We build handling machines for textile mills and sell them through dealers, who install and service them.
Mills now ask for a six-axis robot arm, with its gripper, that takes film-wrapped fabric rolls off a conveyor and stacks them on pallets.

1. Volume: 300 robots a year.
2. Payload 150 kg, gripper included, at a reach of 3.2 m from the swing axis to the wrist centre.
3. Rolls are 220 to 240 mm in diameter, 1,780 mm long and up to 30 kg. They lie on a flat belt or layer. The film must stay whole, and a roll must not fall if air or power fails.
4. Stacks are up to 2.0 m high. The top roll must pass 100 mm above its place, 2.5 m from the swing axis.
5. 300 rolls an hour, with at least 300° of swing.
6. The robot's footprint must lie within a 1.65 m circle. Everything from the floor to the gripper may weigh at most 2,500 kg.
7. Our existing cabinet supplies 400 V motor power, 24 V, a serial link and a two-channel stop. Mills have air at 6 bar.
8. Dealers fit other tools too, so the tool face is ISO 9409-1-160: 160 mm bolt circle, M12, 100 mm pilot, 12 mm pin.
9. The air is full of lint. Fitters will step on any flat top up to 0.5 m high.
10. Every axis must hold when drive power is lost. With the drives off and 24 V present, a fitter must be able to free one axis at a time, and one stuck button must free nothing.
11. Dealers must be able to change motors, cables and hose on site with hand tools and a crane.
12. Works cost at most €45,000 without the cabinet. We weld and machine, and buy in castings. No single tool may cost more than €25,000.

# The design

### What the stack and the load ask for

The roll hangs low: its underside is 1,053 mm below the wrist centre (200 to the flange, 733 to the roll's axis, 120 of radius). To pass 100 mm above its place on a 2.0 m stack, the wrist must rise to about 2.91 m.

The worst loads come at full reach. The payload alone puts 150 × 9.81 × 2.88 = 4,240 N m on the shoulder, and the arm's own links bring this to about 13,000 N m by mass estimate. Overturning at the floor is about 14 kN m standing. I double it for hard braking and design the robot's footing for 30 kN m.

### Choices that set the layout

| Question | Chosen | Alternative and why it loses |
|---|---|---|
| Height | 600 mm pedestal: 2.76 m of reach over the top layer | Robot on the floor: 2.26 m, short of 2.5 m |
| Shoulder load | Spring balancer | A counterweight 0.8 m behind the axis needs 9,300 / (9.81 × 0.8) = 1,190 kg and breaks the mass limit |
| Holding the roll | Two jaws with toes under it | Suction lets go when air fails; a mandrel needs free access to the roll's end |
| Axis 4 | Three spur stages round a hollow shaft | A sixth bought reducer, large and hollow, which the cost aim speaks against |

The links are 320 mm from swing axis to shoulder, 1,280 mm to the elbow, then 200 mm up and 1,592.5 mm forward to the wrist. With the lower arm at its 85° limit, reach is 320 + 1,275 + 1,605 = 3,200 mm.

### Keeping the shoulder within one reducer

The balancer rocks behind the turning frame and pulls on the lower arm 220 mm from the shoulder axis. Its two nested springs have 32 and 25 mm wire and a combined rate of about 97 N/mm. At 85° they are compressed by 444 mm: 97 × 444 = 43 kN, on a 216 mm lever, gives 9,300 N m. They are wound in opposite hands so that their coils can't nest.

This leaves axis 2 with an estimated 5,350 N m at worst, near 30° of lean. But these sums take the springs' shear modulus as 81.5 GPa. Hot-coiled steel has 78.5: the rate falls to 94 N/mm, and axis 2 bears about 5,480 N m, over its rated 5,400.

### Drives, axis by axis

| Axis | Needed, N m | Joint rated, N m | Motor torque asked / rated, N m | Motor rpm at full speed |
|---|---|---|---|---|
| 1 swing | 7,800 peak | 3,100 (7,800 peak) | 16 / 28 | 3,180 |
| 2 shoulder | 5,480 | 5,400 | 22 / 28 | 3,650 |
| 3 elbow | 4,800 | 4,900 | 18 / 28 | 4,050 |
| 4 roll | 570 | 1,135 | 11 / 12 | 2,920 |
| 5 bend | 570 | 1,135 | 7.2 / 12 | 3,150 |
| 6 turn | 180 | 570 | 4.5 / 6.4 | 3,990 |

Needs are estimates. Swing's brings the stretched arm, about 4,000 kg m², to full speed in 0.9 s; axis 6's brings gripper and roll to full speed in 0.25 s. Motor torque is joint rating over gear ratio, before losses. All motors stay below their 4,500 rpm limit. Axes 4 and 5 are worked with gripper and roll held out sideways.

Axes 1 to 3 use one type of 5.5 kW motor, and axes 4 and 5 one type of 3 kW, which cuts the types we buy. The cycloid reducers of axes 1, 2, 3, 5 and 6 bring their own main bearings. Axis 4 runs in two taper roller bearings. Eccentric sleeves set its last gear mesh, so play is adjusted at assembly and not bought with tighter castings.

Swing ends on a 50 mm pin of 42CrMo4. In a runaway it bends and is renewed.

### Getting under a roll that lies flat

Each jaw has two legs, 730 mm apart from middle to middle, with toes bent in at 45°. The toes' lowest edge stays 13 mm above the belt under a 240 mm roll, and 7.5 mm under a 220 mm one. Each jaw opens by 60 mm, which lets the toes pass the 240 mm roll with 16 mm to spare.

A 50 mm cylinder pulls with 1,649 mm² × 0.6 MPa = 990 N. Two racks and a pinion share this between the jaws, so each leg presses with about 250 N. That puts 250 × 591 / 1,728 = 85 MPa on the 12 mm leg at its lower screws.

A 30 kg roll swung end outward is pulled lengthways by 30 × 1.745² × 3.2 = 292 N. Four legs hold it at a friction of 0.29, so the legs get rubber liners, which also spare the film.

### Pieces, and what their processes ask

At 300 a year, sand patterns suit the tool limit; dies for housings of this size would not.

| Pieces | Material | Process and its demands |
|---|---|---|
| Base, turning frame, lower arm, elbow housing, forearm, wrist, balancer housing, rod eye | Ductile iron | Sand cast: draft and machining stock; cores for the hollow ones; then machined |
| Gear, wrist and motor covers | Aluminium A356 | Sand cast, rims milled |
| Pedestal | Mild steel S235 | Cut, rolled, welded; top faced after welding |
| Gears and layshafts | 16MnCr5 | Turned, hobbed, case-hardened; axis 4's flanks ground |
| Balancer rod, crank pin, stop pin | 42CrMo4 | Turned |
| Springs | Spring steel | Coiled, tempered, shot-peened |
| Jaw legs | S355 | Laser-cut, toe bent; holes beside the bend drilled afterwards |
| Gripper deck, spine | Aluminium 6061-T6 | Deck milled, spine laser-cut |
| Rear cable cap | ABS | Injection moulded |
| Gaskets, jaw liners | NBR | Die-cut |

Motors, reducers, bearings, seals, rails, cylinder and valve terminal are bought.

### Cables that follow six axes

The harnesses rise through a 100 mm pipe in axis 1. There 950 mm of free length takes the motor harnesses' ±170° of twist, at 180° a metre; the gripper's air and signal lines have about 0.7 m, so 240° a metre, and types rated for that have yet to be chosen. One goes on through the lower arm, arches over the elbow and runs inside the forearm. Motor 6's cables cross axis 5 in a coil that winds and unwinds.

From the frame on, air and gripper signals run in an outside hose. To change it, a dealer opens the base's hatch. The hose slides through a guide on the forearm.

Each motor has a brake. Seven guarded buttons sit in the frame's cover: one per axis switches its brake's plus, and the seventh enables the common return. Freeing an axis takes both.

### Building and servicing it

The arm is built upward from the base: reducer 1, frame, lower arm, elbow, forearm. The wrist is built on a bench, and the balancer is closed in a press. On site the robot is craned onto two guide pins and held by eight M24 bolts.

Each motor is held by four flange screws. Motors 5 and 6 lie behind covers, and motor 4 must come off before motor 3. Each takes its brake with it, so any link that could drop must first be slung or laid down. A hatch in the base opens over the harness clamps.

### Check against the brief

1. **Volume, 300 a year:** processes chosen for it; capacity to be tested.
2. **150 kg at 3.2 m:** reach met, 3,200 mm. With the tool hanging down, payload is missed by 1.5% on axis 2 and has only 2% margin on axis 3, by estimate; to be tested. The pieces also outweigh the mass budget, so before release both torques have to be worked out from their masses, and the balancer needs stiffer springs. Pointed forward, 150 kg takes axes 2 and 3 over their rated torque; dealers need a load chart for this. Axes 4 and 5 carry 150 kg up to 0.75 m from the wrist centre.
3. **Rolls:** size range met, but holding a roll through a long air failure is missed. If power fails, the bistable valve stays as it is; if air fails, a non-return valve keeps the jaws shut; without it the roll's weight would push them open. Leakage and film wear are to be tested. Trapped air leaks away in time, so before release the cylinder needs a rod lock that a spring closes when pressure drops. This makes the cylinder longer, and its room under the deck has to be worked out.
4. **Stack:** met, 2.76 m against 2.5 m.
5. **Rate:** two quarter swings take about 3.6 s of the 12 s cycle; to be tested. With the arm stretched they ask 7,800 × √(3.6 / 12) = 4,270 N m r.m.s., over the rated 3,100; the load at working reach has to be worked out. Swing met, 340°.
6. **Footprint and mass:** met, 1,460 mm. The mass budget is 2,040 kg; adding up the pieces gives about 2,195 kg, over budget but under 2,500 kg.
7. **Supplies:** met for power, stop and air, with sockets for power and signals and an air inlet at the rear. Whether the cabinet's serial link is RS-422, like the robot's, has yet to be asked.
8. **Tool face:** met, with eleven M12 on 160 mm, a 100 mm pilot and a 12 mm pin.
9. **Lint and stepping:** sealing is missed at the cable cap and at the base's harness clamps. Elsewhere the covers of wrist, motor 6 and circuit boards are gasketed and the oil-filled cases sealed; to be tested. The base's hatch and connector plate have gaskets too, as lint would otherwise reach the backs of the sockets. The gripper's carriages have end wipers within their 92 mm: at full opening only 1 mm of rail is left, so wipers added to their ends would run off it. But lint can still fall through axis 1's pipe into the base, and enter the cap at its rim and where its cables leave it. A seal in the pipe would hinder the cables' twist, so before release the base must be closed at its harness clamps, by a wall that goes in through the hatch and lets the earth wire by. The cap needs a seal that closes round its cables and still slips over them. The shapes of both have to be worked out. The 10 mm deck bears a fitter: 1,000 N midway over its 274 mm span puts 15 MPa on a strip as wide, against 235.
10. **Holding and hand release:** missed when a button sticks. One axis can be freed at a time, and one stuck button alone frees nothing. But if an axis's button sticks, pressing the enabling button for another axis frees both. Before release the brake board must be changed so that with a button stuck no axis can be freed by hand; its circuit has to be worked out. Brake holding is to be tested.
11. **Service:** access provided, but the pinions of motors 1, 4 and 5 are fitted warm, so dealers must stock these motors with their pinions on. Times are to be tested.
12. **Cost and tools:** not costed; the robot and its dearest patterns and moulds must be priced before release. Shared motors, the spur train and sand casting serve the aim.

The changes that points 2, 3, 9 and 10 call for before release aren't in the model yet: it still lacks the stiffer springs, the rod lock, the wall at the base's harness clamps and the seals of the cable cap, and still has the unchanged brake board.

Further limits and open points:
- At full opening the legs need 78 to 88 mm free beside a roll, so rolls can't be stacked touching. Whether mills accept such gaps is still to be asked.
- With axis 5 near an end and axis 6 turned far, the valve box can meet the wrist and the hose bends too tightly. Cell programs must keep out of those corners, whose angles have to be worked out before release.
- After a full-speed runaway of axis 2, dampers and castings must be inspected.
- Rated torque and full speed together ask 8.5 kW on axis 2 and 7.7 kW on axis 3, of 5.5 kW motors, and 3.4 kW on axis 4, of a 3 kW one, so only in short bursts; the motors' heating over a cycle has to be calculated.

design.py (build123d, millimetres) builds the pieces and their assembly, and ends with product, the parts list, where each made piece names the folder of its shop programs. Part 1 of 5:

FILE: design.py
"""Six-axis palletizing robot, 150 kg at 3.2 m, on a pedestal, with a gripper for fabric rolls."""

import math
from bisect import bisect
from collections import defaultdict
from dataclasses import dataclass, replace
from functools import cache
from itertools import accumulate

from build123d import *


# ---------------------------------------------------------------- Standards

PITCH = {3: 0.5, 4: 0.7, 5: 0.8, 6: 1, 8: 1.25, 10: 1.5, 12: 1.75, 14: 2, 16: 2, 20: 2.5, 24: 3}  # ISO 261
CLEARANCE = {3: 3.4, 4: 4.5, 5: 5.5, 6: 6.6, 8: 9, 10: 11, 12: 13.5, 14: 15.5, 16: 17.5, 24: 28}  # ISO 273
HEAD = {3: 5.5, 4: 7, 5: 8.5, 6: 10, 8: 13, 10: 16, 12: 18, 14: 21, 16: 24}  # ISO 4762
HEX_KEY = {3: 2.5, 4: 3, 5: 4, 6: 5, 8: 6, 10: 8, 12: 10, 14: 12, 16: 14}
KEYS = {19: (6, 6, 3.5), 22: (6, 6, 3.5), 28: (8, 7, 4), 32: (10, 8, 5), 40: (12, 8, 5), 123: (32, 18, 11)}  # DIN 6885: width, height, depth in the shaft
STOCK = 4  # machining stock on castings
DRAFT = math.tan(math.radians(1.5))
PLAY, WIDE_PLAY = 0.04, 0.1  # off a spigot that slips into a bored seat; into a milled one
SNUG, TIGHT, FIRM, DRIVEN = 0.012, 0.03, 0.05, 0.09  # interference of dowels and small bearings; of gears; of large bearings and wheels; of bushes and shrink fits
RUBBER_FIT = 0.4  # a seal or grommet is so much larger than its hole
GASKET_SHEET, GASKET = 1.2, 1  # as cut, and as squeezed
CENTRE = ((0, 0),)
ZERO_PIN = 6  # the fitter's mastering pin: at an axis's zero it passes through a hole in one link into the next


def slip(d):
    """The spigot for a seat; the boring head reaches 100."""
    return d - (PLAY if d <= 100 else WIDE_PLAY)


# ---------------------------------------------------------------- Planes, patterns and kinds of feature

def facing(way, x=0, y=0, z=0, turn=0):
    """The plane through a point that looks along an axis, turned about it."""
    normal, across = {"+X": ((1, 0, 0), (0, 1, 0)), "-X": ((-1, 0, 0), (0, -1, 0)), "+Y": ((0, 1, 0), (-1, 0, 0)),
                      "-Y": ((0, -1, 0), (1, 0, 0)), "+Z": ((0, 0, 1), (1, 0, 0)), "-Z": ((0, 0, -1), (-1, 0, 0))}[way]
    return shifted(Plane((x, y, z), across, normal), turn=turn)


def shifted(plane, x=0, y=0, z=0, turn=0):
    return Plane(plane.location * Pos(x, y, z) * Rot(0, 0, turn))


def opposite(plane):
    """The same face seen from its other side."""
    return Plane(plane.origin, -plane.x_dir, -plane.z_dir)


def flip(points):
    """Points of a face as seen from its other side."""
    return tuple((-p[0], *p[1:]) for p in points)


def polar(radius, angle, about=(0, 0)):
    return (about[0] + radius * math.cos(math.radians(angle)), about[1] + radius * math.sin(math.radians(angle)))


def ring(d, count, start=0):
    return tuple(polar(d / 2, start + 360 * k / count) for k in range(count))


def corners(width, height, *radius, at=(0, 0)):
    return tuple((at[0] + i * width / 2, at[1] + j * height / 2, *radius) for i, j in ((-1, -1), (1, -1), (1, 1), (-1, 1)))


def inset(points, by):
    """The corners of an outline moved inward, with their radii to suit."""
    hand = math.copysign(1, sum(a[0] * b[1] - a[1] * b[0] for a, b in zip(points, (*points[1:], points[0]))))
    moved = []
    for before, here, after in zip((points[-1], *points), points, (*points[1:], points[0])):
        p = Vector(here[:2])
        a, b = (p - Vector(before[:2])).normalized(), (Vector(after[:2]) - p).normalized()
        q = p + Vector(-a.Y - b.Y, a.X + b.X) * (hand * by / (1 + a.dot(b)))
        moved.append((q.X, q.Y, *(max(r - math.copysign(1, hand * a.cross(b).Z) * by, 1) for r in here[2:])))
    return tuple(moved)


def loop(points):
    return points + points[:1]


def raster(width, count):
    """To and fro over a square."""
    return tuple((side * (-1) ** k * width / 2, width * (k / (count - 1) - 0.5)) for k in range(count) for side in (-1, 1))


def pair(spacing):
    return ((-spacing / 2, 0), (spacing / 2, 0))


@dataclass(frozen=True)
class Cut:
    """A machined feature, sunk into the plane `on` at each point of `at`.
    face: a flat along a path; spot: a round flat or recess; seat: a fitting bore with a lead-in; spigot: a fitting journal;
    sink: a counterbore; keyway: a slot between two points; groove: a slot round an outline; drill, tap, ream: holes."""
    kind: str
    on: Plane
    d: float
    depth: float = 0
    at: tuple = CENTRE
    raw: float = 0  # the diameter that is there before this cut
    over: float = 0  # metal that stands above the plane
    through: bool = False
    pitch: float = 0
    jig: bool = False  # drilled in a jig, away from the mill
    ground: bool = False  # a seat that the grinder finishes

    @property
    def lead(self):
        return self.pitch or PITCH[self.d]

    @property
    def drill_d(self):
        return {"tap": lambda: round(self.d - self.lead + 0.01, 1), "ream": lambda: self.d - 0.3}.get(self.kind, lambda: self.d)()

    @property
    def drill_depth(self):
        return self.depth + (0 if self.through else 3 * self.lead if self.kind == "tap" else 2 if self.kind == "ream" and not self.jig else 0)

    def threads(self):
        return [{"male": False, "d": self.d, "pitch": self.lead, "from": self.on.from_local_coords((*p, 0)),
                 "to": self.on.from_local_coords((*p, -self.depth))} for p in self.at if self.kind == "tap"]


@dataclass(frozen=True)
class Bolting:
    """A set of screws. `on` is the joint face and looks toward the heads, which bear `grip` above it."""
    on: Plane
    at: tuple
    m: int
    length: int
    grip: float

    def moved(self, plane):
        return replace(self, on=Plane(plane.location * self.on.location))

    def own(self):
        return replace(self, on=Plane.XY)

    def tapped(self, through=0, jig=False):
        return Cut("tap", self.on, self.m, through or math.ceil(self.length - self.grip + 2 * PITCH[self.m]), self.at, through=bool(through), jig=jig)

    def drilled(self, thickness=0):
        """The clearance holes, drilled from the joint face."""
        return Cut("drill", opposite(self.on), CLEARANCE[self.m], thickness or self.grip, flip(self.at), through=True)

    def sunk(self, over, d=0):
        return Cut("sink", self.on.offset(self.grip), d or HEAD[self.m] + 2, 0, self.at, raw=CLEARANCE[self.m], over=over)

    def places(self, lift=0):
        return [self.on.location * Pos(x, y, self.grip + lift) for x, y in self.at]


@dataclass(frozen=True)
class Round:
    """A turned piece along Z. outside, inside: where it starts, then (diameter, up to z) for each land."""
    outside: tuple
    inside: tuple = ()
    lead: float = 0.5
    grooves: tuple = ()  # diameter, from, to
    recesses: tuple = ()  # the same, in the bore
    screwed: tuple = ()  # outside threads: diameter, pitch, tip, end

    def profile(self, bore=False):
        """Points (diameter, z), with a lead-in on every outer corner."""
        z, *lands = (self.inside if bore else self.outside) or (0,)
        sign, points = (-1 if bore else 1), []
        for k, (d, end) in enumerate(lands):
            first, last = (min(self.lead, max(sign * (d - lands[i][0]) / 2, 0)) if 0 <= i < len(lands) else self.lead for i in (k - 1, k + 1))
            points += [(d - 2 * sign * first, z), (d, z + first), (d, end - last), (d - 2 * sign * last, end)]
            z = end
        return [p for k, p in enumerate(points) if k == 0 or math.dist(p, points[k - 1]) > 1e-6]

    def threads(self):
        return [{"male": True, "d": d, "pitch": pitch, "from": [0, 0, end], "to": [0, 0, tip]} for d, pitch, tip, end in self.screwed]


@dataclass(frozen=True)
class Gear:
    """Spur teeth, 20 degrees, from z = 0 to width, with a gap toward +X."""
    module: float
    teeth: int
    width: float
    backlash: float = 0.12
    ground: bool = False  # flanks that the grinder finishes

    @property
    def radius(self):
        return self.module * self.teeth / 2

    @property
    def tip(self):
        return self.module * (self.teeth + 2)

    def meshing(self, other, turned_by, toward):
        """How far this gear is turned to mesh with another, from which it lies in the direction `toward`."""
        return (toward + 180 + ((toward - turned_by) * other.teeth + 180) / self.teeth) % (360 / self.teeth)


@dataclass(frozen=True)
class Motor:
    """A servo motor with brake and resolver: flange face at z = 0, shaft toward -Z."""
    square: float
    flange: float
    spigot: float
    circle: float
    m: int
    screw: int
    d: float
    length: float
    shaft: int
    reach: float
    seal: float  # bore of its O-ring
    sockets: tuple  # power, then signal: (plane of the mouth, diameter)
    box: tuple = ()  # a connection box on its back, behind the sockets: length, width, height

    def bolts(self, on=Plane.XY):
        return Bolting(on, ring(self.circle, 4, 45), self.m, self.screw, self.flange)


@dataclass(frozen=True)
class Reducer:
    """A two-stage cycloid reducer with its own pair of angular-contact bearings: flange from z = 0, output toward +Z."""
    flange: tuple  # diameter, thickness
    pilot: tuple  # diameter, length
    nose: tuple  # diameter, up to z
    carrier: tuple  # diameter, up to z
    case_bolts: Bolting
    carrier_bolts: Bolting
    seal: tuple  # O-ring: bore, cord
    shaft: Round


@dataclass(frozen=True)
class Clamp:
    """A DIN 3015 clamp on the plane `on`; the cables run along its Y."""
    on: Plane
    bore: float
    post: float = 0  # height of the cast post under it
    screw: int = 0  # length of its screws, where the usual ones would stick out
    earthing: bool = False  # of metal: it closes round the cables' bared screens

    @property
    def piece(self):
        return "Screen clamp" if self.earthing else f"Clamp {self.bore}"

    @property
    def size(self):
        """Width, height and screw spacing."""
        return (71, 58, 52) if self.bore > 32 else (59, 42, 40)

    @property
    def bolts(self):
        return Bolting(self.on, pair(self.size[2]), 6, self.screw or (70 if self.bore > 32 else 50), self.size[1])


# ---------------------------------------------------------------- Axes and links

PEDESTAL_HEIGHT = 600
SHOULDER_AHEAD, SHOULDER_HEIGHT = 320, 780
ARM_LENGTH, ELBOW_OFFSET, FOREARM_LENGTH, FLANGE_DISTANCE = 1280, 200, 1592.5, 200
LEAN, WRIST_BEND = 35, 55
ELBOW_RANGE = (-180, 70)

# ---------------------------------------------------------------- Bought drives

LARGE_MOTOR = Motor(180, 18, 114.3, 200, 12, 35, 170, 250, 32, 70, 122, ((facing("+X", 96, 24, 215), 26), (facing("+X", 96, -24, 215), 20)))
SMALL_MOTOR = Motor(130, 13, 110, 145, 8, 25, 124, 190, 22, 50, 114, ((facing("+Z", -34, 26, 200), 20), (facing("+Z", -34, -26, 200), 20)))
FLANGE_MOTOR = Motor(100, 12, 80, 115, 8, 25, 98, 215, 19, 40, 86, ((facing("+X", -14, 11, 230), 20), (facing("+X", -14, -11, 230), 20)), (26, 48, 28))
MOTOR_CORD = 3

SWING_CARRIER_HOLES = tuple(polar(158, 4 + group + k) for group in (0, 120, 240) for k in (-18, -6, 6, 18))  # between the three cranks
REDUCERS = {  # 3 and 5 are of the sizes RV-500N and RV-125N
    1: Reducer((440, 55), (372, 40), (386, 76), (350, 88), Bolting(Plane.XY, ring(412, 16), 12, 80, 55),
               Bolting(Plane.XY.offset(88), SWING_CARRIER_HOLES, 16, 60, 37), (380.6, 3.53), Round((-36, (140, 70), (160, 100), (126, 108)), (-36, (116, 108)))),
    2: Reducer((410, 38), (332, 45), (356, 72), (300, 85), Bolting(Plane.XY, ring(382, 32), 12, 60, 38),
               Bolting(Plane.XY.offset(85), ring(240, 20), 16, 50, 28), (339.3, 5.7), Round((-128, (52, -55), (40, 10)), (-128, (32, -65), (11, 10)))),
    3: Reducer((340, 30), (270, 69), (288, 58), (240, 68), Bolting(Plane.XY, ring(312, 33, 90), 12, 50, 30),
               Bolting(Plane.XY.offset(68), ring(200, 24), 12, 60, 38), (276, 3.53), Round((-124, (52, -50), (36, 14)), (-124, (32, -61), (11, 14)))),
    5: Reducer((221, 22), (182, 24), (182, 48), (150, 56), Bolting(facing("-Z", z=22), ring(204, 16), 10, 35, 22),
               Bolting(facing("-Z", z=56), ring(122, 12, 15), 10, 80, 65), (184, 3), Round((-44, (28, -27), (36, 10), (44, 20)))),
    6: Reducer((182, 24), (138, 22), (150, 52), (124, 58), Bolting(Plane.XY, ring(166, 18), 8, 40, 24),
               Bolting(Plane.XY.offset(58), ring(74, 6), 14, 25, 10), (144, 3.53), Round((-47, (32, 22)), (-47, (19, -14), (6.6, 22)))),
}
DRAW_BOLTS = {2: Bolting(facing("-Z", z=-LARGE_MOTOR.reach), CENTRE, 10, 100, 75), 6: Bolting(facing("-Z", z=-FLANGE_MOTOR.reach), CENTRE, 6, 50, 36)}  # hold an input gear on its motor
DRAW_BOLTS[3] = DRAW_BOLTS[2]
CARRIER_SEALS = {1: (282, 3), 5: (136, 3)}  # O-rings on the carriers that oil passes through: bore, cord
CYCLOID_RATIO = {1: 44, 2: 243, 3: 270, 5: 41, 6: 126}
BEARINGS = {"32928": (140, 190, 32), "32926": (130, 180, 32), "NJ206": (30, 62, 16), "6204": (20, 47, 14),
            "3204": (20, 47, 20.6), "6018": (90, 140, 24), "22210": (50, 90, 28)}  # bore, outside, width
SHAFT_SEAL, CASE_SEAL, PIPE_SEAL = (170, 200, 15), (130, 160, 12), (110, 130, 12)  # DIN 3760
LOCK_NUT = (120, 2, 155, 20)  # DIN 981 KM 24: thread, pitch, outside, width
BORE_RING, BORE_RING_GROOVE = (1.75, 4.4, 6.4, 2.5), (49.5, 1.85)  # DIN 472 for a bore of 47: thickness, width at its back, lugs, their holes; groove: diameter, width
TAB_WASHER = (138, 164, 2, 14, 55)  # DIN 5406 MB 24: ring, over the tabs, thickness; width of the inner tab, and its distance from the axis
PLUG_THREAD, PLUG_PITCH, PLUG_HEAD, PLUG_LENGTH = 16, 1.5, 21, 12  # DIN 908
CLAMP_WIDTH, HOSE, HOSE_GUIDE, GUIDE_FLARE = 30, 35, 42, 7  # on the forearm the hose slides through a guide with rounded mouths
BUNDLE = {"arm": 26, "frame": 20, "wrist": 18, "flange": 13}  # bores of the harness clamps


def oil_port(on, at, depth, over=STOCK):
    """A plug's flat and thread; behind a thick wall, a drilled way leads on to the oil."""
    thin = depth <= 26
    thread = Cut("tap", on, PLUG_THREAD, depth if thin else PLUG_LENGTH + 4, at, through=thin, pitch=PLUG_PITCH)
    return [Cut("sink", on, PLUG_HEAD + 5, 0, at, over=over), thread] + [Cut("drill", on, 12, depth, at, through=True)] * (not thin)


def zero_hole(on, depth, through=False, over=0):
    """A hole for the mastering pin, reamed in a jig that sits on the link's machined seat."""
    return Cut("ream", on.offset(over), ZERO_PIN, depth + over, through=through, jig=True)


def eye_thread(on, m, at=CENTRE):
    """The thread for a DIN 580 eye bolt, which is in it only while the link hangs on the crane."""
    return Cut("tap", on, m, 1.5 * m + 6, at, jig=True)


def motor_seat(motor, on, wall, cored):
    """The pad, the spigot's bore and the four threads of a motor."""
    return [Cut("spot", on, motor.circle + 3 * motor.m + 2, raw=cored, over=STOCK + 2), Cut("seat", on, motor.spigot, wall, raw=cored), motor.bolts(on).tapped()]


# ---------------------------------------------------------------- Pedestal

DRUM_D, DRUM_HEIGHT, SKIRT_T, DECK_T, DECK_D = 1320, 470, 6, 10, 1336
FOOT_D, FOOT_BORE, FOOT_T, ANCHORS, ANCHOR_D = 1460, 680, 20, ring(1396, 12, 15), 26
COLUMN_D, COLUMN_T, RIB_T, RIB_COUNT = 760, 12, 10, 6
TOP_D, TOP_BORE, TOP_PLATE, TOP_T, TOP_TONGUE = 920, 480, 40, 36, (420, 630)  # the plate as cut, and as faced
SKIRT_HEIGHT, COLUMN_HEIGHT = DRUM_HEIGHT - DECK_T - FOOT_T, PEDESTAL_HEIGHT - TOP_T - FOOT_T
RIB_WIDTH = (DRUM_D - COLUMN_D) / 2 - SKIRT_T
# The front panel, in the flat: x runs round the drum from the middle of its front, and y is the height above the floor.
PANEL_WIDTH, PANEL_TOP, PANEL_T, PANEL_R = 990, 438, 3, 120
PANEL_BOTTOM, PANEL_LAP = 42, 32  # it laps a window, through which the drum is welded and painted inside
PANEL_GRIP = (150, 60)  # the notch that it is lifted off by: width, depth
PANEL_MIDDLE = (0, (PANEL_TOP + PANEL_BOTTOM) / 2)
PANEL_SCREWS = (*corners(PANEL_WIDTH - PANEL_LAP, 150, at=PANEL_MIDDLE), *((x, PANEL_BOTTOM + PANEL_LAP / 2) for x, _ in pair(360)))
PANEL_BOLTS = [Bolting(Plane(Rot(0, 0, math.degrees(2 * x / DRUM_D)) * facing("-Y", 0, -DRUM_D / 2, z).location), CENTRE, 6, 10, PANEL_T) for x, z in PANEL_SCREWS]
FRONT_SKIRT_CUTS = [bolts.tapped(through=SKIRT_T + 1, jig=True) for bolts in PANEL_BOLTS]

# ---------------------------------------------------------------- Base: z = 0 under its foot

BASE_WIDTH, BASE_FRONT, BASE_REAR, BASE_PLATE, BASE_FOOT, WASHER_T = 720, 377, 627, 20, 60, 4
BASE_TOP, SEAM = 298, 4
BASE_BODY = ((0, 20), (620, 20), (586, 110, 200), (570, BASE_TOP, 6), (550, BASE_TOP, 3), (546, 229, 10), (360, 229, 4), (354, 168, 10), (176, 168), (170, 176), (0, 176))
BASE_HOLLOW = ((0, -STOCK), (604, -STOCK), (566, 110, 200), (557, 210, 16), (456, 210, 6), (448, 180, 6), (404, 180, 8), (396, 154, 12), (90, 154, 6), (86, 180), (0, 180))
TUNNEL_HEIGHT, TUNNEL, TUNNEL_ROOM = 200, corners(400, 452, 24, at=(0, 407)), corners(380, 410, 16, at=(0, 405))  # to the connectors
FOOT_BOLTS = Bolting(Plane.XY, tuple(polar(400, q + k) for q in (45, 135, 225, 315) for k in (-7.5, 7.5)), 24, 100, BASE_FOOT)
GUIDE_PINS, GUIDE_PIN_D = pair(670), 16  # the base has a hole for one and a slot for the other
GUIDE_PIN = Round((-20, (GUIDE_PIN_D + TIGHT, 0), (GUIDE_PIN_D - WIDE_PLAY, 24)), lead=4)
SWING_SEAT = facing("+Z", z=225)
PIPE_RING, PIPE_RING_Z = (105, 3), -7  # O-ring: bore, cord
PIPE_BOLTS = Bolting(facing("+Z", z=172), ring(138, 6), 6, 14, 6)  # their heads end 2 under the reducer's carrier
PIPE = Round((-14, (slip(110), 0), (156, PIPE_BOLTS.grip), (110, 214)), (-14, (100, 214)), lead=1.5, grooves=((110 - 1.6 * PIPE_RING[1], PIPE_RING_Z - 2, PIPE_RING_Z + 2),))
CONNECTOR_FACE, CONNECTOR_PLATE, CONNECTOR_WINDOW = facing("+Y", 0, BASE_REAR, 96), (360, 176, 4), (304, 120)
CONNECTOR_BOLTS = Bolting(CONNECTOR_FACE, corners(332, 150) + ((0, -75), (0, 75)), 6, 14, CONNECTOR_PLATE[2])
POWER_SOCKETS, POWER_SOCKET, POWER_SOCKET_HOLES = ((0, -6), (-62, -6)), (35, 65), corners(32, 83)  # Han 10B bulkhead housings
SIGNAL_SOCKETS, SIGNAL_SOCKET_D, SIGNAL_SOCKET_HOLES = ((-122, -20), (64, -20)), 20, corners(19.8, 19.8)  # M23 flange sockets
AIR_INLET, AIR_INLET_D = (112, -20), 16
HATCH_FACE, HATCH, HATCH_RIM = facing("+Z", 0, 496, TUNNEL_HEIGHT + 3), (304, 160), 20  # over the harness clamps
HATCH_OUTLINE = corners(HATCH[0] + 2 * HATCH_RIM, HATCH[1] + 2 * HATCH_RIM, 16)
HATCH_BOLTS = Bolting(HATCH_FACE, corners(HATCH[0] + 16, HATCH[1] + 16) + ((0, -90), (0, 90)), 6, 12, 3)
BRIDGE = facing("+Z", 0, 436, 44)  # a bar across the tunnel
BASE_CLAMPS = {name: Clamp(shifted(BRIDGE, x), BUNDLE[size], earthing=name != "hose") for name, x, size in (("hose", -75, "flange"), ("arm", 0, "frame"), ("frame", 75, "frame"))}
BASE_DRAIN = facing("-Y", 0, -294, 178)
EARTH_BOLT = Bolting(shifted(BRIDGE, 136), CENTRE, 6, 10, 1)  # clamps the earth wire's ring on bare metal
SWING_ZERO, BASE_EYES = polar(245, 165), tuple(polar(350, angle) for angle in (35, 145, 215, 325))
BASE_CUTS = [
    Cut("face", facing("-Z"), 80, at=tuple((x * (-1) ** row, -350 + 68 * row) for row in range(15) for x in (-350, 350)), over=STOCK + 3),
    FOOT_BOLTS.drilled(BASE_FOOT + STOCK), Cut("ream", facing("-Z"), GUIDE_PIN_D, BASE_PLATE, GUIDE_PINS[:1], through=True),
    Cut("keyway", shifted(facing("-Z"), *GUIDE_PINS[1]), GUIDE_PIN_D, BASE_PLATE + 1, pair(8), over=1),
    Cut("spot", SWING_SEAT, 452, raw=352, over=STOCK + 1), Cut("seat", SWING_SEAT, REDUCERS[1].pilot[0], 43, raw=352),
    Cut("spot", PIPE_BOLTS.on, 190, raw=84, over=7), Cut("seat", PIPE_BOLTS.on, 110, 23, raw=84),
    FOOT_BOLTS.sunk(STOCK + 2, 48), REDUCERS[1].case_bolts.moved(SWING_SEAT).tapped(), PIPE_BOLTS.tapped(),
    Cut("face", CONNECTOR_FACE, 80, at=loop(corners(344, 160)), over=STOCK + 3), CONNECTOR_BOLTS.tapped(),
    Cut("face", HATCH_FACE, 40, at=loop(corners(HATCH[0] + HATCH_RIM, HATCH[1] + HATCH_RIM)), over=STOCK + 1), HATCH_BOLTS.tapped(through=15),
    *oil_port(BASE_DRAIN, CENTRE, 120, over=8), EARTH_BOLT.tapped(jig=True),
    zero_hole(facing("+Z", *SWING_ZERO, BASE_TOP), 12), eye_thread(Plane.XY.offset(BASE_FOOT + STOCK), 16, BASE_EYES),
    *(c.bolts.tapped(jig=True) for c in BASE_CLAMPS.values())]

# ---------------------------------------------------------------- Balancer: origin between its trunnions, Z along the rod

BALANCER_X, CRANK, TRUNNION_DISTANCE, BALANCER_DIP = -250, 220, 770, 7
TRUNNION = polar(TRUNNION_DISTANCE, -BALANCER_DIP, (-SHOULDER_AHEAD, SHOULDER_HEIGHT))  # y, z on the frame
CRANK_PIN = polar(CRANK, -BALANCER_DIP)  # y, z on the lower arm
EYE = polar(CRANK, LEAN - BALANCER_DIP, (-SHOULDER_AHEAD, SHOULDER_HEIGHT))
EYE_Z = math.dist(EYE, TRUNNION)
CAN_REAR, SPRING_SEAT, CAN_NOSE, TRUNNION_SHOULDER, TRUNNION_D, BRACKET_T = -370, 374, 412, 180, 60, 48
SPRING_STEP = 8  # each spring stands on a step of its own, which centres it
CAN_OUTSIDE = ((0, CAN_REAR - STOCK), (368, CAN_REAR - STOCK), (368, CAN_REAR + 24, 6), (320, CAN_REAR + 34, 10), (320, 386, 20), (146, 405, 3), (140, CAN_NOSE + STOCK), (0, CAN_NOSE + STOCK))
CAN_CORE = ((0, CAN_REAR - 120), (368, CAN_REAR - 70), (368, CAN_REAR - STOCK), (304, CAN_REAR - STOCK), (304, SPRING_SEAT, 6), (223, SPRING_SEAT), (221, SPRING_SEAT + SPRING_STEP),
            (127, SPRING_SEAT + SPRING_STEP), (123, 386), (60, 386), (60, CAN_NOSE + STOCK), (140, CAN_NOSE + STOCK), (140, 470), (0, 490))
ROD_D, ROD_THREAD, ROD_PITCH, ROD_SHANK, EYE_NECK = 50, 30, 2, 758, 100
PISTON_BACK, PISTON_HUB, PISTON_NUT = -10, 26, (46, 15)  # ISO 8675 nut: across flats, height
PISTON_Z = EYE_Z - EYE_NECK - ROD_SHANK - PISTON_HUB  # the face that bears the outer spring
SPRING_LENGTH, SPRING_FREE = SPRING_SEAT - PISTON_Z, 920
# The springs are 3.5 and 4.8 mean diameters long, and between square seats neither buckles at any length (EN 13906-1).
SPRINGS = {"outer": (292, 32, 10.5), "inner": (218, 25, 14)}  # outside, wire, active coils; 21 kN upright; 43 kN, 9300 N m and 610 to 650 MPa at 85 degrees
PISTON = Round((PISTON_BACK, (294, 0), *((d - 2 * wire - 4, k * SPRING_STEP) for k, (d, wire, _) in enumerate(SPRINGS.values(), 1)), (70, PISTON_HUB)), lead=1)
PISTON_CUTS = [Cut("tap", facing("+Z", z=PISTON_HUB), ROD_THREAD, PISTON_HUB - PISTON_BACK, through=True, pitch=ROD_PITCH, jig=True),
               Cut("drill", facing("+Z", z=len(SPRINGS) * SPRING_STEP), 20, len(SPRINGS) * SPRING_STEP - PISTON_BACK, ring(104, 4), through=True)]  # let the air by
ROD = Round((-53, (ROD_THREAD, 0), (ROD_D - 0.06, ROD_SHANK), (ROD_THREAD, ROD_SHANK + 38)), lead=1.5, grooves=((27, -4, 0), (27, ROD_SHANK, ROD_SHANK + 4)),
            screwed=((ROD_THREAD, ROD_PITCH, -53, -4), (ROD_THREAD, ROD_PITCH, ROD_SHANK + 38, ROD_SHANK + 4)))
GUIDE_FLANGE, WIPER, WIPER_Z = 16, (ROD_D, 62, 7), 19  # wiper: bore, outside, width
GUIDE_BUSH = Round((-80, (slip(70), 0), (124, GUIDE_FLANGE), (76, WIPER_Z + WIPER[2])), (-80, (ROD_D, 2), (56, WIPER_Z), (WIPER[1], WIPER_Z + WIPER[2])), lead=1)  # grease lies round the rod behind the wiper
GUIDE_GREASE_HOLE = facing("+Y", 0, 62, GUIDE_FLANGE / 2)
GUIDE_BUSH_CUTS = [Cut("tap", GUIDE_GREASE_HOLE, 8, 8, pitch=1, jig=True), Cut("drill", GUIDE_GREASE_HOLE, 4, 35, through=True, jig=True)]
GUIDE_BOLTS = Bolting(facing("+Z", z=CAN_NOSE), ring(100, 6), 8, 30, GUIDE_FLANGE)
LID_D, LID_BOLTS = 366, Bolting(facing("-Z", z=CAN_REAR), ring(340, 8, 22.5), 10, 25, 10)
LID_VENT = Cut("tap", facing("+Z", z=LID_BOLTS.grip), PLUG_THREAD, LID_BOLTS.grip, through=True, pitch=PLUG_PITCH, jig=True)
CAN_EYE = facing("+Y", 0, 192, 40)
CAN_CUTS = [
    Cut("spot", LID_BOLTS.on, 400, raw=280, over=STOCK + 1), LID_BOLTS.tapped(through=32), eye_thread(CAN_EYE, 12),
    Cut("spot", GUIDE_BOLTS.on, 160, raw=58, over=STOCK + 1), Cut("seat", GUIDE_BOLTS.on, 70, 40, raw=58), GUIDE_BOLTS.tapped(),
    *(cut for way, s in (("+X", 1), ("-X", -1)) for end in [facing(way, s * (TRUNNION_SHOULDER + BRACKET_T))]
      for cut in (Cut("face", end, 80, at=pair(20), over=STOCK + 3), Cut("spigot", end, TRUNNION_D - 0.06, BRACKET_T, raw=98)))]
GREASE_Z = 28
GREASE_HOLE = Cut("tap", facing("+Y", 0, 56, GREASE_Z), 8, 22, through=True, pitch=1, jig=True)
TRUNNION_BUSH = Round((-3, (84, 0), (70 + DRIVEN, BRACKET_T - 4)), (-3, (TRUNNION_D + DRIVEN, BRACKET_T - 4)), grooves=((67, GREASE_Z - 3, GREASE_Z + 3),))  # its bore closes as it is pressed in
TRUNNION_BUSH_CUTS = [Cut("drill", facing("+Y", 0, 33.5, GREASE_Z), 4, 5, through=True, jig=True)]
BRACKET_FOOT, BRACKET_GAP = 60, 3.2
BRACKET_OUTLINE = ((-104, -BRACKET_FOOT - STOCK), (104, -BRACKET_FOOT - STOCK), (104, -22, 8), (56, -22, 10), (56, 56, 55), (-56, 56, 55), (-56, -22, 10), (-104, -22, 8))
BRACKET_BOLTS = Bolting(facing("+Y", 0, -BRACKET_FOOT, BRACKET_T / 2), pair(168), 16, 60, 34)
BRACKET_CUTS = [Cut("spot", facing("-Z"), 130, raw=56, over=STOCK + 1), Cut("seat", facing("-Z"), 70, BRACKET_T + 1, raw=56),
                Cut("face", opposite(BRACKET_BOLTS.on), 80, at=pair(200), over=STOCK + 3), BRACKET_BOLTS.drilled(40), BRACKET_BOLTS.sunk(8), GREASE_HOLE]
EYE_T, EYE_BEARING_Z = 48, -BEARINGS["22210"][2] / 2
EYE_OUTLINE = ((-32, -EYE_NECK - STOCK), (32, -EYE_NECK - STOCK), (32, -62, 20), (62, -30, 50), (62, 62, 61), (-62, 62, 61), (-62, -30, 50), (-32, -62, 20))
EYE_SET_SCREW = (8, 16)
EYE_LOCK = facing("+X", ROD_THREAD / 2 + EYE_SET_SCREW[1], 20 - EYE_NECK)
EYE_CUTS = [Cut("tap", EYE_LOCK.offset(1), EYE_SET_SCREW[0], EYE_SET_SCREW[1] + 2, through=True, jig=True),
            Cut("seat", facing("+Z", z=EYE_T / 2), 90 - FIRM, EYE_T / 2 - EYE_BEARING_Z, raw=76, over=1), Cut("face", facing("-Y", y=-EYE_NECK), 80, at=pair(60), over=STOCK + 3),
            Cut("tap", facing("-Y", y=-EYE_NECK), ROD_THREAD, 42, pitch=ROD_PITCH), Cut("face", facing("-Z", z=-EYE_T / 2), 80, at=loop(corners(70, 150, at=(0, -25))), over=STOCK + 1)]
EAR_GAP, CRANK_BOLT = 31, Bolting(facing("+Z", z=-72), CENTRE, 12, 80, 60)
EAR_FACE = facing("-X", BALANCER_X + EAR_GAP, *CRANK_PIN)
EAR_HOLLOW = ((120, -88), (250, -58, 20), (250, 4, 20), (120, 46))
CRANK_PIN_SHAPE = Round((-70, (slip(50), EAR_GAP - EYE_BEARING_Z), (60, 54)), (-70, (CLEARANCE[12], -12), (18.5, 54)), lead=0.6)
CRANK_SPACER = Round((0, (60, EAR_GAP + EYE_BEARING_Z)), (0, (50.2, EAR_GAP + EYE_BEARING_Z)))

# ---------------------------------------------------------------- Turning frame, in the base's coordinates

FRAME_BOTTOM, FRAME_FLOOR, FRAME_WALL = BASE_TOP + SEAM, 385, 10
TUB = [(FRAME_BOTTOM - STOCK, -300, 300, -300, 300, 2, 0), (345, -300, 300, -300, 300, 2, 0), (385, -304, 312, -292, 298, 2.05, 0), (480, -340, 455, -250, 296, 2.7, 0),
       (545, -360, 505, -222, 295, 3.1, 0), (620, -370, 520, -200, 292, 3.3, 0), (800, -374, 520, -190, 280, 3.3, 0)]  # z, rear, front, left, right, fullness
TUB_PLANE = Plane((0, 0, 0), (0, 0, 1), (1, 0, 0))
TUB_BEAD = ((586, 322), (610, 332, 6), (610, 346, 6), (586, 356))
TUB_LEFT_EDGE = ((-600, 590), (-420, 590, 60), (-290, 425, 120), (420, 425), (420, 900), (-600, 900))
TUB_RIGHT_EDGE = ((-600, 790), (-160, 790), (-60, 722, 80), (250, 722, 120), (330, 785), (420, 785), (420, 900), (-600, 900))
TURNTABLE = ((104, 358), (266, 358), (274, 354), (276, 309), (340, 309), (340, 298), (384, 298), (392, 369, 12), (620, 369), (620, FRAME_FLOOR), (104, FRAME_FLOOR))  # its rim ends in the tub's wall
BARREL_EDGE = 10
BARREL = ((480, BARREL_EDGE), (500, BARREL_EDGE, 6), (496, 190, 150), (440, 302, 6), (422, 302), (471, 198), (456, 188), (250, 190), (244, 204), (104, 204), (104, 180),
          (250, 179), (452, 177), (472, 167), (474, 110), (458, 102), (322, 102), (322, 61), (464, 61), (476, 55))  # diameter, x
SHOULDER_AXIS = facing("+X", 0, -SHOULDER_AHEAD, SHOULDER_HEIGHT)
SHOULDER_SEAT, MOTOR_2_FACE = opposite(SHOULDER_AXIS.offset(65)), SHOULDER_AXIS.offset(200)
BARREL_WEB = ((-70, 378), (-150, 450, 120), (-120, 640), (-540, 640), (-540, 378))  # from the turntable's hub to the tub's front
BARREL_WEB_FACE, BARREL_WEB_T = facing("+X", 70), 22
BARREL_KNEE = corners(110, 120, at=(-485, 580))  # joins the barrel's rim to the ledge of the front damper: y, z
SADDLE_FACE, SADDLE_TOP = TRUNNION[0] - BRACKET_FOOT, 840  # the crane threads in its posts end above the brackets' screws
SADDLE_FRONT = ((-10, 372), (-10, SADDLE_TOP, 6), (-72, SADDLE_TOP, 6), (-72, 470, 177), (-428, 470, 177), (-428, SADDLE_TOP, 6), (-486, SADDLE_TOP, 6),
                (-486, 510, 120), (-300, 410, 200), (-170, 372))
SADDLE_SIDE = ((150, 372), (290, 372), (SADDLE_FACE - 6, 470, 60), (SADDLE_FACE - 6, 570), (SADDLE_FACE + STOCK, 578), (SADDLE_FACE + STOCK, SADDLE_TOP + 4), (334, SADDLE_TOP + 4), (318, 530, 120))
SADDLE_CORE = ((222, 409, 6), (288, 409, 12), (336, 454, 6), (270, 454, 12))  # makes a box section of the saddle's foot
FLOOR_RIBS, FLOOR_RIB_T = (90, 107, 124, 141, 289), 28  # under the saddle and the barrel: their angles and thickness
FLOOR_RIB = ((185, FRAME_BOTTOM - STOCK), (295, 322), (295, 370), (185, 370))  # runs out flush with the hub: radius, z
SADDLE_PADS = [facing("+Y", BALANCER_X + s * (TRUNNION_SHOULDER + BRACKET_GAP + BRACKET_T / 2), SADDLE_FACE, TRUNNION[1], 90) for s in (1, -1)]
STOP_FACE = facing("-Z", 0, -335, 385)
STOP_BOSS = ((0, STOCK), (130, STOCK, 12), (190, -14, 14), (120, -80, 80), (100, -120, 16), (0, -120))
STOP_RIB, STOP_RIB_FOOT = ((0, 0), (140, 0, 36), (80, 120, 200), (62, 215, 28), (0, 215)), Plane((0, -354, 412), (1, 0, 0), (0, *polar(1, 134)))  # carries the boss up the tub's front
# A runaway with 150 kg at full reach, the motor still driving, brings 7.9 kJ: the pin bends at 129 kN, over 57 mm, and is then renewed. It would clear its lug only at 12 kJ.
STOP_D, STOP_SHANK = 50, 100
STOP_PIN = Round((-STOP_SHANK, (slip(STOP_D), 172)), lead=2)
STOP_BOLT = Bolting(opposite(STOP_FACE.offset(-STOP_SHANK)), CENTRE, 12, 40, 20)
STOP_PIN_CUTS = [replace(STOP_BOLT, on=facing("-Z", z=-STOP_SHANK)).tapped()]
CENTRE_GEAR, PINION_1, SWING_GEAR_Z, MOTOR_1_ANGLE = Gear(2.5, 104, 22), Gear(2.5, 24, 25), 325, 64
MOTOR_1_FACE = facing("+Z", *polar(CENTRE_GEAR.radius + PINION_1.radius, MOTOR_1_ANGLE), 394, MOTOR_1_ANGLE + 90)
SWING_FILLER, SHOULDER_PLUGS = facing("+Z", -85, 70, FRAME_FLOOR - 2), ((0, 160), (0, -160))
CENTRE_GEAR_BOLTS = Bolting(Plane.XY, ring(144, 8), 6, 35, CENTRE_GEAR.width)
RECESS_FACE, RECESS, RECESS_DEPTH = facing("+X", 302, 60, 575), (220, 250), 80  # for the boards
RECESS_RIM, RECESS_MOUTH = corners(RECESS[0] + 28, RECESS[1] + 28, 20), corners(*RECESS, 10)
RECESS_BOLTS = Bolting(RECESS_FACE, corners(RECESS[0] + 14, RECESS[1] - 20) + ((0, -RECESS[1] / 2 - 7), (0, RECESS[1] / 2 + 7)), 6, 12, 3)
RECESS_FLOOR = RECESS_FACE.offset(-RECESS_DEPTH)
RECESS_TIE, RECESS_TIE_T = ((140, -130), (300, -130), (300, -40), (210, -40), (140, -88)), 50  # a gusset from the recess's roof to the barrel: x, y
RECESS_INLETS, GROMMET = [facing("+Z", 244, y, 714) for y in (10, 104)], (16, 32, 40, 14)  # grommet: bore, hole, collar, wall
MEASURING_BOARD, BRAKE_BOARD, BOARD_T, BOARD_HOLE = (180, 100), (180, 60), 1.6, 3.2
MEASURING_BOARD_HOLES, BRAKE_BOARD_HOLES = corners(170, 90) + ((0, 45), (0, -45)), corners(170, 50) + ((0, 25), (0, -25))
LINK_PINS = ["+24V", "GND", "RELEASE", "RETURN", "TX+", "TX-", "RX+", "RX-", "SCREEN"]
BRAKE_PINS, BRAKE_OHMS = LINK_PINS[:4] + [f"BRAKE{axis}" for axis in range(1, 7)], 40
MEASURING_SOCKETS = (((-72, 41, 0), 5), ((-60, -41, 180), 5), ((-44, 41, 0), 9), ((12, 41, 0), 9), ((48, 41, 0), 9))  # Micro-Fit 3.0: pin 1 and turn, pins in a row
BRAKE_SOCKETS = (((14, 21, 0), 5),)
SPACER_LENGTH, BUTTONS = 12, tuple((22 * k - 77, -12) for k in (0, 1, 2, 3, 4, 5, 7))  # one for each axis and, set apart, the one that enables them
BOOT_D, BOOT_PLUNGER = 16, 6.4
MEASURING_BOARD_FOOT, BRAKE_BOARD_AT = shifted(RECESS_FLOOR, 0, -10), (0, -88)
BATTERY, BATTERY_BOLTS = (56, 36, 20), Bolting(shifted(RECESS_FLOOR, 50, -88), pair(68), 4, 10, 3)
FRAME_CLAMPS = {"arm": Clamp(facing("+Z", -165, -150, 450, 125), BUNDLE["arm"], 70), "hose": Clamp(facing("+Z", -225, -62, 428, 100), HOSE, 48)}
HARNESS_PLATE_T, HARNESS_LUG = 8, corners(56, 130, 8, at=(-56, 790))  # y, z
HARNESS_PLATE = ((-84, 725, 8), (-28, 725, 8), (164, 905, 12), (164, 965, 12), (34, 1010, 30), (34, 1130, 8), (-52, 1130, 8), (-84, 855, 30))
HARNESS_PLATE_BOLTS = Bolting(facing("-X", HARNESS_PLATE_T), flip(corners(18, 90, at=(-53, 790))), 8, 20, HARNESS_PLATE_T)
HANGING_CLAMPS = {"arm rise": Clamp(facing("-X", 0, -18, 1110), BUNDLE["frame"]), "arm fall": Clamp(facing("-X", 0, 112, 945), BUNDLE["frame"]),
                  "frame rise": Clamp(facing("+X", HARNESS_PLATE_T, 0, 1110), BUNDLE["frame"]), "frame fall": Clamp(facing("+X", HARNESS_PLATE_T, 130, 945), BUNDLE["frame"]),
                  "hose rise": Clamp(facing("-X", 0, 32, 830), BUNDLE["flange"])}
HARNESS_PLATE_CUTS = [c.bolts.tapped(through=HARNESS_PLATE_T, jig=True) for c in HANGING_CLAMPS.values()]
SHOULDER_ZERO_R = 268
SHOULDER_ZERO = shifted(SHOULDER_AXIS, 0, SHOULDER_ZERO_R, BARREL_EDGE + 30)
FRAME_EYES = [facing("+Z", 82, -SHOULDER_AHEAD, SHOULDER_HEIGHT + 262), *(facing("+Z", pad.origin.X, SADDLE_FACE - 25, SADDLE_TOP) for pad in SADDLE_PADS)]  # the folded robot hangs from these three
DAMPER, DAMPER_SPACING = (68, 44, 32), 40
FRAME_DAMPERS = (Plane(Pos(-100, -464, 576) * Rot(-12, 0, 0)), Plane(Pos(-150, -354, 528) * Rot(-51, 0, 0)))  # met by the lower arm and by its ear some 3 degrees past each end of axis 2
DAMPER_LEDGES = (((72, -16), 216, 88), ((42, 0), 156, 48))  # carry the dampers, and run on to the barrel's web and the stop pin's boss: middle, length, width


def motor_pins(axis):
    """What a motor's signal cable carries: its brake and the three windings of its resolver, each on a twisted pair, and the screen round them."""
    return [f"BRAKE{axis}", "RETURN", "EXC", "GND", f"SIN{axis}+", f"SIN{axis}-", f"COS{axis}+", f"COS{axis}-", "SCREEN"]


def damper_bolts(on):
    return Bolting(on, pair(DAMPER_SPACING), 6, 16, 6)


FRAME_CUTS = [
    Cut("spot", facing("-Z", z=FRAME_BOTTOM), 660, raw=550, over=STOCK + 1), Cut("spot", facing("-Z", z=FRAME_BOTTOM), 420, raw=330, over=STOCK + 1),
    Cut("seat", facing("-Z", z=FRAME_BOTTOM), REDUCERS[1].carrier[0], 11, raw=264),
    Cut("seat", facing("-Z", z=358), PIPE_SEAL[1], PIPE_SEAL[2], raw=102), Cut("spot", facing("-Z", z=370), 114, 17, raw=102),
    REDUCERS[1].carrier_bolts.moved(SWING_SEAT).drilled(72), Cut("spot", STOP_FACE, STOP_D + 8, over=16), Cut("seat", STOP_FACE, STOP_D, STOP_SHANK),
    STOP_BOLT.drilled(STOP_BOLT.grip + 3),
    zero_hole(facing("+Z", *SWING_ZERO, FRAME_FLOOR), 40, through=True), zero_hole(SHOULDER_ZERO, 24, through=True), *(eye_thread(on, 20) for on in FRAME_EYES),
    REDUCERS[1].carrier_bolts.moved(SWING_SEAT).sunk(50),
    *motor_seat(LARGE_MOTOR, MOTOR_1_FACE, 8, 74),
    Cut("spot", SHOULDER_SEAT, 424, raw=320, over=STOCK + 1), Cut("seat", SHOULDER_SEAT, REDUCERS[2].pilot[0], 39, raw=320), REDUCERS[2].case_bolts.moved(SHOULDER_SEAT).tapped(),
    *motor_seat(LARGE_MOTOR, MOTOR_2_FACE, 28, 102), *oil_port(MOTOR_2_FACE, SHOULDER_PLUGS, 24), *oil_port(SWING_FILLER, CENTRE, 26),
    Cut("face", RECESS_FACE, 40, at=loop(corners(RECESS[0] + 10, RECESS[1] + 10)), over=STOCK + 1), RECESS_BOLTS.tapped(),
    Cut("tap", MEASURING_BOARD_FOOT, 3, 7, MEASURING_BOARD_HOLES, jig=True), BATTERY_BOLTS.tapped(jig=True),
    *(Cut("drill", on, GROMMET[1], GROMMET[3] + 1, through=True, jig=True) for on in RECESS_INLETS),
    *(cut for pad in SADDLE_PADS for cut in (Cut("face", pad, 80, at=corners(234, 16, at=(12, 0)), over=STOCK + 1), replace(BRACKET_BOLTS, on=pad).tapped())),
    HARNESS_PLATE_BOLTS.tapped(jig=True), *(c.bolts.tapped(jig=True) for c in FRAME_CLAMPS.values()), *(damper_bolts(on).tapped(jig=True) for on in FRAME_DAMPERS)]

# ---------------------------------------------------------------- Lower arm: origin on axis 2, Z toward axis 3

ARM_WALL = 8
ARM = [(-200, -212, -30, -200, 200, 5, 0), (170, -322, -38, -170, 166, 4, 0), (400, -400, -82, -152, 120, 3.6, 0),
       (650, -448, -168, -138, 112, 3.4, 0), (900, -455, -234, -130, 120, 3.6, 0), (1100, -448, -252, -148, 146, 4, 0), (1270, -428, -254, -180, 180, 5, 0),
       (1460, -408, -254, -180, 180, 5, 0)]  # z, left, right, front, rear, fullness
ARM_ENDS = dict(start=(200, "y"), end=(180, "y"), seams=(6, 13, 20, 27, 34), at=Plane((0, 0, 0), (0, 0, 1), (0, 1, 0)))
HUB_RECESS = 6
HUBS = ((REDUCERS[2], facing("-X", 65), 340, 284), (REDUCERS[3], facing("-X", -181, 0, ARM_LENGTH), 290, 236))  # reducer, its seat, boss, opening
CABLE_BRACKET, CABLE_BRACKET_T, CABLE_BRACKET_R = (52, 46, 90), 6, 8  # width, foot, height of the clamp
CABLE_BRACKET_BOLTS = Bolting(Plane.XY, ((-16, -57), (16, -57)), 6, 16, CABLE_BRACKET_T)
CABLE_BRACKET_FACE = facing("+Y", 0, -21, CABLE_BRACKET[2])
CABLE_BRACKET_CUTS = [Cut("tap", CABLE_BRACKET_FACE, 6, CABLE_BRACKET_T, ring(40, 2, 45) + ring(40, 2, 90) + ring(40, 2, 180), through=True, jig=True)]
ARM_BRACKETS = (facing("-X", -82, 0, 0, 90), facing("-X", -304, 0, ARM_LENGTH, -50))
ARM_CLAMPS = {"low": Clamp(facing("+Y", -392, 124, 560), HOSE, 82), "high": Clamp(facing("+Y", -400, 148, 1020, -20), HOSE, 82)}
ELBOW_STOP_R, ELBOW_LUG, ELBOW_LUG_ANGLE, OVERTRAVEL = 229, (52, 10), 137.5, 1.5  # the housing's lug: depth and degrees across; where it stands at zero

ELBOW_DAMPERS = tuple(Plane((-274, *polar(ELBOW_STOP_R, angle, (0, ARM_LENGTH))), (1, 0, 0), (0, *polar(1, angle - 90 * way))).offset(-DAMPER[2])
                      for end, way in zip(ELBOW_RANGE[::-1], (1, -1)) for angle in [ELBOW_LUG_ANGLE + end + way * (OVERTRAVEL + ELBOW_LUG[1] / 2)])  # ahead of the arm, and behind it
SHIN_DAMPER, DAMPER_SHOULDER = facing("-Y", -148, -152, 520), (1050, 1144)
ARM_KNEE = ((-30, -200), (-30, 0), (-48, 0), (-135, -130, 80), (-240, -165), (-240, -200))  # a rib from the hub that backs the wall where it lands on the frame's front damper
ARM_KNEE_FOOT, ARM_KNEE_T = facing("+Z", z=124), 28
ARM_EARTH_BOLT = replace(EARTH_BOLT, on=facing("-X", -82, -45, 55))
ARM_DAMPERS = (ELBOW_DAMPERS[0], SHIN_DAMPER, ELBOW_DAMPERS[1])
ARM_EYE = facing("+Z", -290, 0, ARM_LENGTH + ARM_ENDS["end"][0])
ARM_ZERO_HOLES = (facing("+X", -52, 0, SHOULDER_ZERO_R), Plane((-300, *polar(ARM_ENDS["end"][0], ELBOW_LUG_ANGLE, (0, ARM_LENGTH))), (1, 0, 0), (0, *polar(1, ELBOW_LUG_ANGLE))))
ARM_GATE = facing("-X", -454, 0, 885, 90)  # the casting's gate lies on the crest of the bow, and is milled flush
ARM_CUTS = [
    *(cut for reducer, seat, boss, opening in HUBS for bolts in [reducer.carrier_bolts.moved(seat)] for rim in [opposite(bolts.on).offset(HUB_RECESS)]
      for cut in (Cut("face", rim, 80, at=raster(boss - 30, 6), over=STOCK + 3), Cut("spot", rim, 72, HUB_RECESS), Cut("seat", rim, reducer.carrier[0], HUB_RECESS, raw=70),
                  bolts.drilled(bolts.grip + STOCK), bolts.sunk(STOCK + 4))),
    Cut("spot", EAR_FACE, 132, at=((-9, 0),), over=8), Cut("seat", EAR_FACE, 50, 72), CRANK_BOLT.moved(EAR_FACE).tapped(through=32),
    Cut("face", ARM_GATE, 63, at=pair(180), over=STOCK + 4), eye_thread(ARM_EYE, 16), ARM_EARTH_BOLT.tapped(jig=True), *(zero_hole(on, 14, over=1) for on in ARM_ZERO_HOLES),
    *(CABLE_BRACKET_BOLTS.moved(foot).tapped(jig=True) for foot in ARM_BRACKETS),
    *(c.bolts.tapped(jig=True) for c in ARM_CLAMPS.values()), *(damper_bolts(on).tapped(jig=True) for on in ARM_DAMPERS)]

# ---------------------------------------------------------------- Elbow housing: origin on axis 4 above axis 3, the forearm toward -Y

HOUSING_FRONT, HOUSING_WALL = -300, 8
HOUSING = [(HOUSING_FRONT - STOCK, -138, 138, -132, 138, 2.3, 0), (-225, -146, 146, -132, 144, 2.7, 0), (-115, -150, 150, -102, 146, 3.4, 0),
           (100, -150, 150, -102, 146, 3.4, 0), (175, -152, 152, -128, 148, 3, 0)]  # y, right, left, below, above, fullness
ALONG_Y = Plane((0, 0, 0), (0, 1, 0), (0, 0, 1))
ELBOW_AXIS = facing("+X", 0, 0, -ELBOW_OFFSET)
ELBOW_SEAT, MOTOR_3_FACE = opposite(ELBOW_AXIS.offset(-181)), shifted(ELBOW_AXIS, z=-50, turn=180)
ELBOW_BARREL = ((0, -185), (350, -185), (346, -144, 12), (298, -130, 12), (292, -96, 20), (254, -72, 20), (250, -46, 6), (0, -46))
ELBOW_OIL_ROOM = ((0, -190), (260, -190), (260, -142), (276, -138), (274, -104, 8), (214, -84, 12), (104, -80), (104, -40), (0, -40))
ELBOW_PLUG_FACE, ELBOW_PLUGS = facing("-Y", -98, -158, -ELBOW_OFFSET), ((0, 40), (0, -40))
ELBOW_LUG_FACE = shifted(shifted(ELBOW_AXIS, turn=ELBOW_LUG_ANGLE), ELBOW_STOP_R)
ELBOW_LUG_SECTIONS = ((-306, 1, -26), (-238, 1, -26), (-180, 2.1, -32), (-172, 2.2, -70), (-112, 2.2, -80))  # x, width as a share of the tip's, inner edge
ELBOW_ZERO = Plane(ELBOW_AXIS.offset(ARM_ZERO_HOLES[1].origin.X).origin, (1, 0, 0), (0, *polar(1, ELBOW_LUG_ANGLE)))
CASE_FRONT, CASE_FLOOR, CASE_RIM, CASE_BACK, RIM_WIDTH = 165, 177, 270, 322, 20
GEAR_CASE = ((-172, -173, 165), (368, -166, 50), (368, 100, 40), (0, 204, 160), (-172, 150, 110))  # x, z
GEAR_CASE_SCREWS = ((-168, 0), (-121, -120), (0, -167), (120, -165), (250, -164), (350, -150), (364, -30), (359, 88), (240, 132), (120, 166), (0, 193), (-137, 144))
CASE_DOWELS, CASE_DOWEL = ((-168, 50), (364, 30)), (8, 24)
CASE_BOSSES, CASE_BOSS = flip(GEAR_CASE_SCREWS + CASE_DOWELS), (26, 44)  # stand out round the rim: diameter, length
COVER_SEAL, COVER_SEAL_INSET = (465, 3), 14.5  # O-ring in a groove inside the screws, so that the cover sits on the metal: bore, cord
REAR = facing("+Y")  # the gears of axis 4 are laid out as seen from behind
# The motor's mesh runs free until its centres are 0.22 too close, and the middle one 0.11; with the last set to 0.02 by the eccentric sleeves, axis 4 has 1.3 arcmin of play.
ROLL_MESHES = ((0.02, (3, 95, 38), (3, 17, 46)), (0.04, (2, 92, 24), (2, 17, 30)), (0.08, (2, 75, 18), (2, 22, 22)))  # backlash off each gear, wheel, pinion
WHEEL_4, PINION_B, WHEEL_B, PINION_A, WHEEL_A, PINION_4 = (Gear(*size, backlash, ground=True) for backlash, *sizes in ROLL_MESHES for size in sizes)
TOWARD_B, TOWARD_A, TOWARD_MOTOR_4 = 168, 248, 192
SHAFT_B_AT = polar(WHEEL_4.radius + PINION_B.radius, TOWARD_B)
SHAFT_A_AT = polar(WHEEL_B.radius + PINION_A.radius, TOWARD_A, SHAFT_B_AT)
MOTOR_4_AT = polar(WHEEL_A.radius + PINION_4.radius, TOWARD_MOTOR_4, SHAFT_A_AT)
MOTOR_4_FACE = shifted(opposite(shifted(REAR, *MOTOR_4_AT, 159)), turn=90)
LAYSHAFT_FRONT, LAYSHAFT_REAR, WHEEL_A_Y, WHEEL_B_Y, WHEEL_4_Y = 185, 286, 190, 212, 242
LAYSHAFTS = ((SHAFT_A_AT, "6204"), (SHAFT_B_AT, "NJ206"))
SLEEVE_D, SLEEVE_DEPTH, SLEEVE_FLANGE, SLEEVE_THROW = 74, 18, (100, 3), 0.1  # the second layshaft's two eccentric sleeves
SLEEVE = Round((-SLEEVE_DEPTH, (SLEEVE_D - SNUG, 0), SLEEVE_FLANGE), (-SLEEVE_DEPTH, (55, SLEEVE_FLANGE[1])))
SLEEVE_HOLES = tuple(polar(44, 15 * k) for k in range(-4, 5))  # both are set to the same hole; each step moves the pinion 0.025 toward the roll wheel
SLEEVE_BOLTS = Bolting(Plane.XY, SLEEVE_HOLES[3:6:2], 5, 12, SLEEVE_FLANGE[1])
SLEEVE_CUTS = [Cut("seat", Plane.XY.offset(SLEEVE_FLANGE[1]), BEARINGS["NJ206"][1], BEARINGS["NJ206"][2] + SLEEVE_FLANGE[1] + 0.1, ((-SLEEVE_THROW, 0),), raw=55),
               Cut("drill", Plane.XY.offset(SLEEVE_FLANGE[1]), CLEARANCE[5], SLEEVE_FLANGE[1], SLEEVE_HOLES, through=True)]
SLEEVE_AT = polar(SLEEVE_THROW, TOWARD_B - 90, SHAFT_B_AT)
SLEEVE_SEATS = (shifted(REAR, *SLEEVE_AT, LAYSHAFT_FRONT, TOWARD_B - 90), opposite(shifted(REAR, *SLEEVE_AT, LAYSHAFT_REAR, TOWARD_B + 90)))
LAYSHAFT_BOSSES = ((SHAFT_A_AT, BEARINGS["6204"][1] + 20), (SLEEVE_AT, SLEEVE_FLANGE[0] + 4))
FRONT_BEARING_Y, REAR_BEARING_Y = -280, 141
CASE_SEAL_Y = 125  # keeps the oil with the gears when the forearm points down; the front bearing is greased
COVER_FLANGE, COVER_WASHER, CAP_WASHER = 16, (8.4, 16, 1.6), (6.4, 12, 1.6)  # ISO 7089 washers, 300 HV
COVER_BOLTS = Bolting(REAR.offset(CASE_RIM), flip(GEAR_CASE_SCREWS), 8, 30, COVER_FLANGE + COVER_WASHER[2])  # at 25 N m their friction holds 41 kN; the mesh pushes with 15 at most
CAP_BOLTS = Bolting(REAR.offset(CASE_BACK), ring(286, 4, 45), 6, 14, 3 + CAP_WASHER[2])
CAP, CAP_ROOM = ((0, 0), (304, 0), (303.6, 3), (262, 3, 4), (250, 135, 36), (0, 135)), ((0, 0), (264, 0), (256, 4), (244, 132, 33), (0, 132))
CAP_NOTCH = ((-22, 0), (22, 0), (19, 108, 18), (-19, 108, 18))  # slips over the harness
CAP_BRACKET = shifted(REAR, 78, 0, CASE_BACK)
HOSE_PAD, HOSE_PAD_AT, HOSE_PLATE_T = 150, (-82, -198), 6
HOSE_PLATE = ((-262, -268, 10), (-50, -268, 10), (-50, -128, 10), (-262, -128, 10))
HOSE_PLATE_BOLTS = Bolting(facing("+Z", z=HOSE_PAD), corners(30, 90, at=HOSE_PAD_AT), 8, 20, HOSE_PLATE_T)
PLATE_CLAMPS = {"hose": Clamp(facing("+Z", -230, -230, HOSE_PAD + HOSE_PLATE_T, 80), HOSE, screw=65), "arm": Clamp(facing("+Z", -230, -160, HOSE_PAD + HOSE_PLATE_T, 92), BUNDLE["arm"])}
HOSE_PLATE_CUTS = [replace(c.bolts, on=c.on.offset(-HOSE_PAD)).tapped(through=HOSE_PLATE_T, jig=True) for c in PLATE_CLAMPS.values()]
HOUSING_CLAMPS = {"top": Clamp(facing("+Z", -70, -40, 152, -25), BUNDLE["arm"], 22), "case": Clamp(facing("+Z", -150, 205, 168), BUNDLE["wrist"], 90),
                  "side": Clamp(facing("+X", 156, -150, 40, -35), BUNDLE["frame"], 20)}
HOUSING_NOSE = facing("-Y", y=HOUSING_FRONT)
HOUSING_EYE, EYE_PAD = facing("+Z", 0, 118, 186), (110, 104, 62)
ROLL_ZERO = (0, -118)  # below the forearm, as seen from behind


def layshaft_seats(first, second, play=0):
    """In the housing or its cover: the seats of the first layshaft's bearing and of the second's sleeve."""
    _, d, width = BEARINGS["6204"]
    return [*(Cut("spot", on, pad + 10, over=STOCK + 1) for on, (_, pad) in zip((first, second), LAYSHAFT_BOSSES)),
            Cut("seat", first, d, width + play), Cut("spot", first.offset(-width), d - 8, 2), Cut("seat", second, SLEEVE_D, SLEEVE_DEPTH + 0.5), SLEEVE_BOLTS.moved(second).tapped()]
